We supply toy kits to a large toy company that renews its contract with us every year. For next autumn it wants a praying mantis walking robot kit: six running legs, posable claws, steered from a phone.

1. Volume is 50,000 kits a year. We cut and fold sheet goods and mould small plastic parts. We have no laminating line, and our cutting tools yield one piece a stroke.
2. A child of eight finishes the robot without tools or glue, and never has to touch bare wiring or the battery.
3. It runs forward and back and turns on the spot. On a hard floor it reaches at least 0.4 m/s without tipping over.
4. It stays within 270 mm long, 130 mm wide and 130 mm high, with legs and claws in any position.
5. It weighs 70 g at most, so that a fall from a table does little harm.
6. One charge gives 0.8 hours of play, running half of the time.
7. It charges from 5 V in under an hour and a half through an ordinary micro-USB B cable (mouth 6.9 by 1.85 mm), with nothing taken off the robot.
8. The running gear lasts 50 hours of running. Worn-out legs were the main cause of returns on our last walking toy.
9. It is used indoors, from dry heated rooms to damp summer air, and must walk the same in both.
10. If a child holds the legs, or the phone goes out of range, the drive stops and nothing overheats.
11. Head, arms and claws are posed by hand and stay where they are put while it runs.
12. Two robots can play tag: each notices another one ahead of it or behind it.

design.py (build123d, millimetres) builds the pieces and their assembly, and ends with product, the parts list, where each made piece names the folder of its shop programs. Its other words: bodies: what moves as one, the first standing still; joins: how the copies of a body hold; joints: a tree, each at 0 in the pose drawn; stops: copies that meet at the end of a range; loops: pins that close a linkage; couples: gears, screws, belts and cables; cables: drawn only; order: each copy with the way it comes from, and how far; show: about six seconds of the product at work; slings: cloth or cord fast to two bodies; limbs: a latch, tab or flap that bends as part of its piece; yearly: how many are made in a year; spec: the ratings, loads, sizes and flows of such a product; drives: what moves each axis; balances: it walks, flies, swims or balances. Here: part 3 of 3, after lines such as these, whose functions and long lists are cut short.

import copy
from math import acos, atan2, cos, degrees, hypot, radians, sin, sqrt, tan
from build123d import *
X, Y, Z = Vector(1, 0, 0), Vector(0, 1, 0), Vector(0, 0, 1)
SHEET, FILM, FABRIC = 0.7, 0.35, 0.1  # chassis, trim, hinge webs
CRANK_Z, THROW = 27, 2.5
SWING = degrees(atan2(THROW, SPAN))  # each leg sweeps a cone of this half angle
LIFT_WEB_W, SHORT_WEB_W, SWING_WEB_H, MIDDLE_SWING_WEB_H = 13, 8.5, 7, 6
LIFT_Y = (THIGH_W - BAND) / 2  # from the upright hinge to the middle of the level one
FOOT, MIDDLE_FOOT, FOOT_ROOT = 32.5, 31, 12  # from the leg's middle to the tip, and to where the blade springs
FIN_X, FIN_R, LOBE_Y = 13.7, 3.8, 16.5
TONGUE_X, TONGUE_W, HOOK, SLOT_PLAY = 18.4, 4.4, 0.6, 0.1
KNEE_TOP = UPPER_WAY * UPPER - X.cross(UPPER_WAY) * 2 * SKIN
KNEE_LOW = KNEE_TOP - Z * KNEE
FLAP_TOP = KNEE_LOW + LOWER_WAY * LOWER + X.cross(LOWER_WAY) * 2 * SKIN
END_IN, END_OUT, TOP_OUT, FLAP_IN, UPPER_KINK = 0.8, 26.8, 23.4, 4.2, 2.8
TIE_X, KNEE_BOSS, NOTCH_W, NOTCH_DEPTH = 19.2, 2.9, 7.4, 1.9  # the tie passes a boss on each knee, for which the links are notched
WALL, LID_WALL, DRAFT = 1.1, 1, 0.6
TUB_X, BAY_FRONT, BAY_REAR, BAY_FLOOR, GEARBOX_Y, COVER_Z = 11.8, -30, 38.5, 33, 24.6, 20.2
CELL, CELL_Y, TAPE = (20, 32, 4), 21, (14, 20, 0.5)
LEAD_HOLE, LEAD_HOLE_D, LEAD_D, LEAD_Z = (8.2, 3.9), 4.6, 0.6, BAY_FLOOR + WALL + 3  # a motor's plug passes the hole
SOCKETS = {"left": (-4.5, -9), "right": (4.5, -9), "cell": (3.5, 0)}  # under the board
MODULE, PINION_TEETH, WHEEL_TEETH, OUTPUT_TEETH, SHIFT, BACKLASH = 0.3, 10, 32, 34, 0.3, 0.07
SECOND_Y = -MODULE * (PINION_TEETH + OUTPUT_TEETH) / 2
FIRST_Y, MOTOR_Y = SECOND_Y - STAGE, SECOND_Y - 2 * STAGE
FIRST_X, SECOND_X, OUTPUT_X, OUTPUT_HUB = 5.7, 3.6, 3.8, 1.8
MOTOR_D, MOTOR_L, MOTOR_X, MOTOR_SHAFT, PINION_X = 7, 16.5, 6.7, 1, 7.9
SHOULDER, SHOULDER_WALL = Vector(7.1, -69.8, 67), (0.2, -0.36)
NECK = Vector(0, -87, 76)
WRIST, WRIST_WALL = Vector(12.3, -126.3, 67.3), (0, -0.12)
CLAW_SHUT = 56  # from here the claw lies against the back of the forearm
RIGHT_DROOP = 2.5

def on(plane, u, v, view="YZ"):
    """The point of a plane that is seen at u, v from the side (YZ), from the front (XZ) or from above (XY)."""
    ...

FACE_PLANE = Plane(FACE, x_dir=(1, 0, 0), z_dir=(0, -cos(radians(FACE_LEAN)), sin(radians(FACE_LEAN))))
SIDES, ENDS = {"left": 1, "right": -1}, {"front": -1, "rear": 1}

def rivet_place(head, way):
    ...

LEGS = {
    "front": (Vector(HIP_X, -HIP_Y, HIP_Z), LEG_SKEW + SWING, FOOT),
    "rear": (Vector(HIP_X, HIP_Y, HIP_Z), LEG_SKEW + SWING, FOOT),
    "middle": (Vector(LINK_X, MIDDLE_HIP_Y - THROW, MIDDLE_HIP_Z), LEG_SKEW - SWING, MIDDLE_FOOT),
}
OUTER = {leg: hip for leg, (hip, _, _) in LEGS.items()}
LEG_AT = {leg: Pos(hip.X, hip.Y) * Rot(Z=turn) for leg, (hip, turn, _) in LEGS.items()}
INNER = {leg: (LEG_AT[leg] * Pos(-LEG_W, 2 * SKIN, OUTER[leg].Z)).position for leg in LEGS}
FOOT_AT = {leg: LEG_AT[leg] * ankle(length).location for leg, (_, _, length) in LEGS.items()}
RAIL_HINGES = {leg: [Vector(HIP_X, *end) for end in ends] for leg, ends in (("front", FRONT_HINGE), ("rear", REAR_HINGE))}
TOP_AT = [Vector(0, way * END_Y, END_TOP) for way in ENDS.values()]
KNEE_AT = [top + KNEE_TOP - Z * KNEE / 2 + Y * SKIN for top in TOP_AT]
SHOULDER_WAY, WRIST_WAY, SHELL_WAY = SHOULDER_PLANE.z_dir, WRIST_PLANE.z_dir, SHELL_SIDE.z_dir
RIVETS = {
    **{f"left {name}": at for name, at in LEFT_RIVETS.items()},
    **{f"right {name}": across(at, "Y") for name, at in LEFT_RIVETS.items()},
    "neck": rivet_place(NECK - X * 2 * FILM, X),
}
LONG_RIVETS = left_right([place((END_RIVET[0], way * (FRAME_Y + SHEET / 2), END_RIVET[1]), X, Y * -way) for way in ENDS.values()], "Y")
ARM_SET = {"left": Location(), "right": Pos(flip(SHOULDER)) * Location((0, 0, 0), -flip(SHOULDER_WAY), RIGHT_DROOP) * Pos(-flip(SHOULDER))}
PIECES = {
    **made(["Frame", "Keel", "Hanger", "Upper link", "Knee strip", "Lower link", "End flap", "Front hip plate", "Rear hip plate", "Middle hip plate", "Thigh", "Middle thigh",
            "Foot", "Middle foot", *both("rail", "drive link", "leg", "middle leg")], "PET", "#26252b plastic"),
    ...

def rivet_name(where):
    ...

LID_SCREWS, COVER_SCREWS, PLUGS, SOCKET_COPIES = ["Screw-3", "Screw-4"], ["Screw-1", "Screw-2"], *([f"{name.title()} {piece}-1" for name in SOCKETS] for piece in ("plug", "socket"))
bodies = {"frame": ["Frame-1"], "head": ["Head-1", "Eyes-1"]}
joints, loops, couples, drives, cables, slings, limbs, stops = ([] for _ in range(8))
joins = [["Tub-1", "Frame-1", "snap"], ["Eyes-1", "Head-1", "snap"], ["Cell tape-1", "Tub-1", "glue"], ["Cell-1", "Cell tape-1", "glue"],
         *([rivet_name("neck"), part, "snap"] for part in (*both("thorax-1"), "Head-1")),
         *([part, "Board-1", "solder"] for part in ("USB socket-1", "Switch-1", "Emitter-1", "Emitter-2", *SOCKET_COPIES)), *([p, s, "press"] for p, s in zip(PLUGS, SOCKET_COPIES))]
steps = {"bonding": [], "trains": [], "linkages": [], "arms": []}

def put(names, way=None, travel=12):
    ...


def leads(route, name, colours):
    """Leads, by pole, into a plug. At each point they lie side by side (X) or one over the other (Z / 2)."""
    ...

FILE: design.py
for n, (side, way) in enumerate(SIDES.items()):
    Side, link = side.title(), f"{side} link"

    def here(point):
        return Vector(point.X * way, point.Y, point.Z)

    def nth(piece, k=0, each=1):
        """The name of this side's k-th copy of a piece that each side has so many of."""
        return f"{piece}-{n * each + k + 1}"

    def rivet_of(where):
        return rivet_name(f"{side} {where}")

    def snapped(where, *panels):
        return [[rivet_of(where), panel, "snap"] for panel in panels]

    def push(where, travel=8):
        return put(rivet_of(where), -Plane(RIVETS[f"{side} {where}"]).z_dir, travel)

    def flexure(name, on, moves, at, axis, limits, web, panels):
        """A fabric hinge, bonded to the panels on both sides of it."""
        joins.extend([web, panel, "glue"] for panel in panels)
        joints.append({"name": name, "type": "hinge", "on": on, "moves": moves, "at": here(at), "axis": here(axis) * way, "range": limits, "flexes": web})

    def close_loop(first, second, start, axis, length):
        """Both ends of the pin, the tongue or the hinge line that closes a chain."""
        loops.extend({"between": [first, second], "at": here(start + axis * along), "axis": here(axis)} for along in (0, length))

    # Motor, three spur stages, crank
    motor, rotor, pinion, output, shaft, crank = map(nth, ("Motor", "Motor shaft", "Pinion", "Output gear", "Crank shaft", "Crank"))
    clusters, pins = ([nth(piece, k, 2) for k in (0, 1)] for piece in ("Cluster gear", "Gear pin"))
    link_copy, rail, hip_plate_copy, keel, tie = f"{Side} drive link-1", f"{Side} rail-1", *map(nth, ("Middle hip plate", "Keel", "Knee tie"))
    train = [("crank", 0, [output, shaft, crank]), ("second gear", SECOND_Y, [clusters[1]]), ("first gear", FIRST_Y, [clusters[0]]), ("rotor", MOTOR_Y, [pinion, rotor])]
    for name, y, members in train:
        bodies[f"{side} {name}"] = members
        joints.append({"name": f"{side} {name}", "type": "hinge", "on": "frame", "moves": f"{side} {name}", "at": [way * FIRST_X, way * y, CRANK_Z], "axis": X})
    for (slow, _, wheel), (fast, _, gear), teeth in zip(train, train[1:], (OUTPUT_TEETH, WHEEL_TEETH, WHEEL_TEETH)):
        couples.append({"follows": f"{side} {fast}", "drive": f"{side} {slow}", "ratio": -teeth / PINION_TEETH, "between": [gear[0], wheel[0]]})
    # 0.45 mNm x 34.8 x 0.73 is 11 mNm stalled, and 8 behind bridge, shunt and fuse. At 3 mNm it turns 730 times a minute, and 41 mm a turn make 0.5 m/s
    drives.append({"joint": f"{side} crank", "by": [motor, rotor], "rated": 0.003, "peak": 0.008, "speed": 4400})
    joins += [[pinion, rotor, "press"], [output, shaft, "press"], [crank, shaft, "press"], [nth("Motor pad"), "Gear cover-1", "glue"]]
    steps["trains"] += [
        {"group": f"{side} motor", "steps": [put([motor, rotor]), put(pinion, X * way, 5)]},
        {"group": f"{side} shaft", "steps": [put(shaft), put(output, X * -way, 6), put(crank, X * way, 6)]},
        *({"group": f"{side} {name}", "steps": [put(pin), put(gear, X * way, 7)]} for name, pin, gear in zip(("first", "second"), pins, clusters)),
    ]

    # The drive link rides round on the crank pin
    bodies[link] = [link_copy, hip_plate_copy, rivet_of("middle hip")]
    joints.append({"name": f"{side} crank pin", "type": "hinge", "on": f"{side} crank", "moves": link, "at": [way * FIN_X, -THROW, CRANK_Z], "axis": X})
    joins += [*snapped("middle hip", link_copy, hip_plate_copy), [crank, link_copy, "snap"]]
    linkage = [put(link_copy)]

    # Legs: each hangs between a thigh and a knuckle, which lift about Y and let it swing about Z
    for k, leg in enumerate(LEGS):
        name, middle = f"{side} {leg}", leg == "middle"
        kinds = ("Middle thigh", "Middle knuckle", "Middle foot") if middle else ("Thigh", "Knuckle", "Foot")
        thigh_copy, knuckle_copy, foot_copy = (nth(kind) if middle else nth(kind, k, 2) for kind in kinds)
        leg_copy = f"{Side} middle leg-1" if middle else f"{Side} leg-{k + 1}"
        outer_web, inner_web = (nth("Middle swing web", j, 2) if middle else nth("Swing web", 2 * k + j, 4) for j in (0, 1))
        short, link_web_copy, ankles = nth("Short web", k, 3), nth("Link web", k, 3), [nth("Ankle rivet", 2 * k + j, 6) for j in (0, 1)]
        lift_web, plate = (short, hip_plate_copy) if middle else (nth("Hip web", k, 2), nth(f"{leg.title()} hip plate"))
        hip_body, thigh_body, leg_body, knuckle_body = (f"{name} {part}" for part in ("hip plate", "thigh", "leg", "knuckle"))
        outer_body, inner_body, inner_panel = (link, "frame", keel) if middle else (hip_body, link, link_copy)
        bodies.update({thigh_body: [thigh_copy, lift_web], knuckle_body: [knuckle_copy, link_web_copy], leg_body: [leg_copy, foot_copy, *ankles, outer_web, inner_web]})
        if not middle:
            a, b = RAIL_HINGES[leg]
            bodies[hip_body] = [plate, short]
            flexure(hip_body, "frame", hip_body, (a + b) / 2, (b - a).normalized(), [-2, 2], short, [rail, plate])
        sweep = [-1, 2 * SWING + 1] if middle else [-2 * SWING - 1, 1]
        flexure(f"{name} lift", outer_body, thigh_body, OUTER[leg], Y, [-SWING - 1, SWING + 1], lift_web, [plate, thigh_copy])
        flexure(f"{name} swing", thigh_body, leg_body, OUTER[leg], Z, sweep, outer_web, [thigh_copy, leg_copy])
        flexure(knuckle_body, leg_body, knuckle_body, INNER[leg], -Z, sweep, inner_web, [leg_copy, knuckle_copy])
        close_loop(knuckle_body, inner_body, INNER[leg] + Y * (LIFT_Y - LIFT_WEB_W / 2), Y, LIFT_WEB_W)
        slings.append([link_web_copy, knuckle_body, inner_body])
        joins += [[link_web_copy, knuckle_copy, "glue"], [link_web_copy, inner_panel, "glue"], *([r, part, "snap"] for r in ankles for part in (leg_copy, foot_copy))]
        root = Plane(FOOT_AT[leg] * Pos(FOOT_ROOT, -2))
        limbs.append({"name": f"{name} foot", "of": foot_copy, "box": [[FOOT_ROOT, -10, -1], [FOOT + 2, 10, 1]], "at": here(root.origin), "axis": here(root.y_dir) * -way, "range": [0, 11]})
        steps["bonding"].append({"group": leg_body, "steps": [
            put(leg_copy), put(foot_copy, here(-Plane(LEG_AT[leg]).y_dir), 16), put(ankles, here(-root.z_dir), 8), put([outer_web, inner_web], Z),
            put(thigh_copy, X * way), put(knuckle_copy, X * -way), put(lift_web, Z), put(plate, X * way), put(link_web_copy, Z),
            put(keel, X * -way) if middle else put(short, X * -way, 4)]})
        if middle:
            linkage += [{"put": [f"@{leg_body}"], "path": [list(Y * HOOK), list(X * way * 2.5), list(Z * -20)]}, push("middle hip")]
        else:
            linkage.append(put(f"@{leg_body}", X * way, 25))

    # End linkages keep the drive link from moving sideways. With the tie between their knees they are two parallelograms, which keep it level
    for k, end in reversed(list(enumerate(ENDS))):
        name, toward, long_rivet = f"{side} {end}", ENDS[end], nth("Long rivet", k, 2)
        flap, lower, strip, upper, hanger = panels = [nth(piece, k, 2) for piece in ("End flap", "Lower link", "Knee strip", "Upper link", "Hanger")]
        webs = [*(f"{Side} {piece} web-{k + 1}" for piece in ("flap", "lower", "upper")), nth("Top web", k, 2)]
        chain = [link, *(f"{name} {part}" for part in ("lower link", "knee", "upper link", "hanger"))]
        for j, hinge in enumerate((FLAP_TOP, KNEE_LOW, KNEE_TOP, Vector())):
            bodies[chain[j + 1]] = [panels[j + 1], webs[j]]
            flexure(chain[j + 1], *chain[j:j + 2], TOP_AT[k] + hinge + X * END_OUT / 2, X, [-45, 45], webs[j], panels[j:j + 2])
        bodies[link].append(flap)
        close_loop(chain[-1], "frame", LONG_RIVETS[k].position, Y * -toward, 3 * SHEET)
        joins.append([flap, link_copy, "snap"])  # hooked on at a slant, not pushed on straight
        joins += [[long_rivet, "Frame-1", "snap"], *snapped(f"{end} rail", rail, "Frame-1"), *snapped(f"{end} keel", keel, "Gear cover-1")]
        group = [put(flap), put(webs[0], Y), put(lower, Z), put(webs[1], -Y), put(strip, Y), put(webs[2], -Y), put(upper, Z), put(webs[3], Y), put(hanger, Y * toward)]
        if end == "rear":
            bodies[f"{name} knee"].append(tie)
            joins.append([tie, strip, "snap"])
            group.append(put(tie, -Y))
        steps["bonding"].append({"group": f"{name} end", "steps": group})
        linkage.append(put(f"@{name} end", Y * toward, 120))
    close_loop(f"{side} front knee", f"{side} rear knee", KNEE_AT[0] + Vector(TIE_X, -SHEET / 2, 0), Y, SHEET)
    steps["bonding"].append({"group": f"{side} linkage", "steps": [*linkage, put(rail, X * way)]})
    steps["linkages"] += [put(f"@{side} linkage", X * way, 35), *(push(f"{end} {part}") for part in ("rail", "keel") for end in ENDS),
                          *(put(nth("Long rivet", k, 2), Y * toward, 8) for k, toward in enumerate(ENDS.values()))]

    # Arms and claws turn stiffly under their rivets' spring heads: about 9 N mm of friction against 0.5 N mm of weight
    thorax, arm, claw, shoulder_rivet, wrist_rivet = f"{Side} thorax-1", f"{Side} arm-1", nth("Claw"), nth("Short rivet", 0, 2), nth("Short rivet", 1, 2)
    bodies.update({f"{side} arm": [arm, wrist_rivet], f"{side} claw": [claw]})
    droop, wrist = RIGHT_DROOP * n, Plane(ARM_SET[side] * rivet_place(here(WRIST), here(WRIST_WAY)))
    joints += [
        {"name": f"{side} shoulder", "type": "hinge", "on": "frame", "moves": f"{side} arm", "at": here(SHOULDER), "axis": here(SHOULDER_WAY) * way, "range": [-1 - droop, 58 - droop], "holds_by": [arm, thorax]},
        {"name": f"{side} claw", "type": "hinge", "on": f"{side} arm", "moves": f"{side} claw", "at": wrist.origin, "axis": wrist.z_dir * way, "range": [droop - 232, droop + CLAW_SHUT], "holds_by": [claw, arm]},
    ]
    stops.append({"joint": f"{side} claw", "at": droop + CLAW_SHUT, "between": [claw, arm]})
    joins += [*([shoulder_rivet, part, "snap"] for part in (thorax, arm)), *([wrist_rivet, part, "snap"] for part in (arm, claw)), *snapped("shell", thorax, rail)]
    steps["arms"] += [put(arm, here(SHOULDER_WAY), 20), put(shoulder_rivet, here(SHOULDER_WAY), 8), put(claw, wrist.z_dir.cross(Z) * way, 15), put(wrist_rivet, wrist.z_dir, 8)]

    # From the motor's back up through the bay's floor, then round a loop that lets the board be lifted to reach the plug
    hole = Vector(*LEAD_HOLE) * -way
    below = [(MOTOR_X - MOTOR_L, MOTOR_Y + 2, CRANK_Z + 1.2), (-10.2, MOTOR_Y + 4.5, CRANK_Z + 1.2), (-9, -9, CRANK_Z + 2)]
    rising = [hole + Z * (BAY_FLOOR - 1), hole + Z * (BAY_FLOOR + WALL), Vector(way * -8.6, hole.Y - 3.5, LEAD_Z)]
    slack = [(way * -9.2, -21, LEAD_Z), (way * -6.8, -24.5, LEAD_Z), (SOCKETS[side][0], -21, LEAD_Z + 0.5)]
    leads([*(((way * x, way * y, z), Z / 2) for x, y, z in below), *((p, X) for p in rising), *((p, Z / 2) for p in slack)], side, {1: "red", 2: "blue"})

slack = [(-3, CELL_Y - CELL[1] / 2, LEAD_Z - 0.5), (-3, -11, LEAD_Z - 1.5), (0, -14.5, LEAD_Z - 1.5), (3, -11, LEAD_Z - 1.3)]
leads([*((p, Z / 2) for p in slack), ((SOCKETS["cell"][0], -7, LEAD_Z - 0.3), X)], "cell", {1: "red", 3: "white", 4: "black"})
joints.append({"name": "head", "type": "hinge", "on": "frame", "moves": "head", "at": NECK, "axis": X, "range": [-6, 4], "holds_by": ["Head-1", "Left thorax-1"]})

# The maker bonds the webs of each side on the bench, with each pair of panels laid against a shim for its gap. From the frame on, all is snapped
order = [
    *steps["bonding"],
    {"group": "board", "steps": [put("Board-1"), put(["USB socket-1", "Switch-1", "Emitter-1", "Emitter-2"], Z), put(SOCKET_COPIES, -Z), put(PLUGS, -Z)]},
    {"group": "lid", "steps": [put("Lid-1"), put("Button-1", -Z)]},
    {"group": "cover", "steps": [put("Gear cover-1"), put(["Motor pad-1", "Motor pad-2"], Z)]},
    {"group": "module", "steps": [put("Tub-1"), *steps["trains"],
                                  # Shafts and first gears are laid in singly; second gears and motors follow, and roll into mesh with them
                                  *(put([f"@{side} {name}" for side in SIDES for name in names], -Z, 15) for names in (("shaft", "first"), ("second", "motor"))),
                                  put("@cover", -Z, 15), put(COVER_SCREWS, -Z, 15), put("Cell tape-1", Z), put("Cell-1", Z),
                                  put("@board", Z), put("@lid", Z), put(LID_SCREWS, -Z, 15)]},
    put("Frame-1"), put("@module", Z, 30),
    *steps["linkages"],
    {"group": "trim", "steps": [put("Left thorax-1"), put("Right thorax-1", -X), put("Head-1", -Y, 25), put(rivet_name("neck"), -X, 8), put("Eyes-1", FACE_PLANE.y_dir, 20), *steps["arms"]]},
    put("@trim", Z, 30), put("Shell-1", Z, 30), *(put(rivet_name(f"{side} shell"), -Plane(RIVETS[f"{side} shell"]).z_dir, 8) for side in SIDES),
]

product = {
    "name": "Walking robot kit",
    "yearly": 50000,
    "pieces": PIECES,
    "bodies": bodies,
    "joins": joins,
    "joints": joints,
    "loops": loops,
    "slings": slings,
    "limbs": limbs,
    "stops": stops,
    "couples": couples,
    "drives": drives,
    "balances": True,
    # Rails: VBUS, 5 V 0.25 A from the USB socket J1, feeds the charger U2 (one hour), which has a timer and reads the cell's thermistor.
    # VBAT, 3.7 V and 1.3 A at most from the cell by its three leads and J2, feeds the two motor bridges, the lights and the regulator U3.
    # +3V, 60 mA from U3, feeds the radio U1. Q2 switches it on to the inertial sensor U5, the light sensor U6 and the infrared receivers U4 and U7.
    # Left motor: bridge Q3 to Q8, shunt R14, resettable fuse F1, J3, two leads. Right motor: Q9 to Q14, R13, F2, J4, two leads. Each stalls at 0.55 A;
    # plugs and leads bear 2.5 A, the transistors 4 A. The radio reads the shunts and stops a stalled motor; failing that, its fuse trips within seconds.
    # Speed is set by pulsing one diagonal of a bridge; before it brakes (both inputs high) or reverses, it coasts for 50 us. There are no encoders.
    # Of the lights, the two infrared emitters flash by turns, so that they draw no more than one.
    # The button SW1 switches it on and off: off, both bridges and Q2 are open and all draws 10 uA, which leaves half a charge for a year.
    # The bridges are also open while the link is lost, while it charges and during a reset. The cell's own circuit guards against a short.
    "cables": cables,
    "order": order,
    "show": [
        {"move": {"left crank": 180}, "seconds": 0.5},
        {"move": {"left crank": 1260, "right crank": 1080}, "seconds": 2.7, "steady": True},
        {"move": {"left crank": 1800, "right crank": 720}, "seconds": 1.4, "steady": True},
        {"move": {"left shoulder": 20, "right shoulder": 18, "left claw": -60, "right claw": -60, "head": -4}, "seconds": 0.7},
        {"move": {"left shoulder": 0, "right shoulder": 0, "left claw": 40, "right claw": 40, "head": 0}, "seconds": 0.7},
    ],
    # Watts and hours are those of play, running half of the time; without a pause it takes 1.7 W and lasts 26 minutes
    "spec": {"grams": 55, "size": [105, 210, 101], "volts": 3.7, "watts": 0.9, "run_hours": 0.8},
}
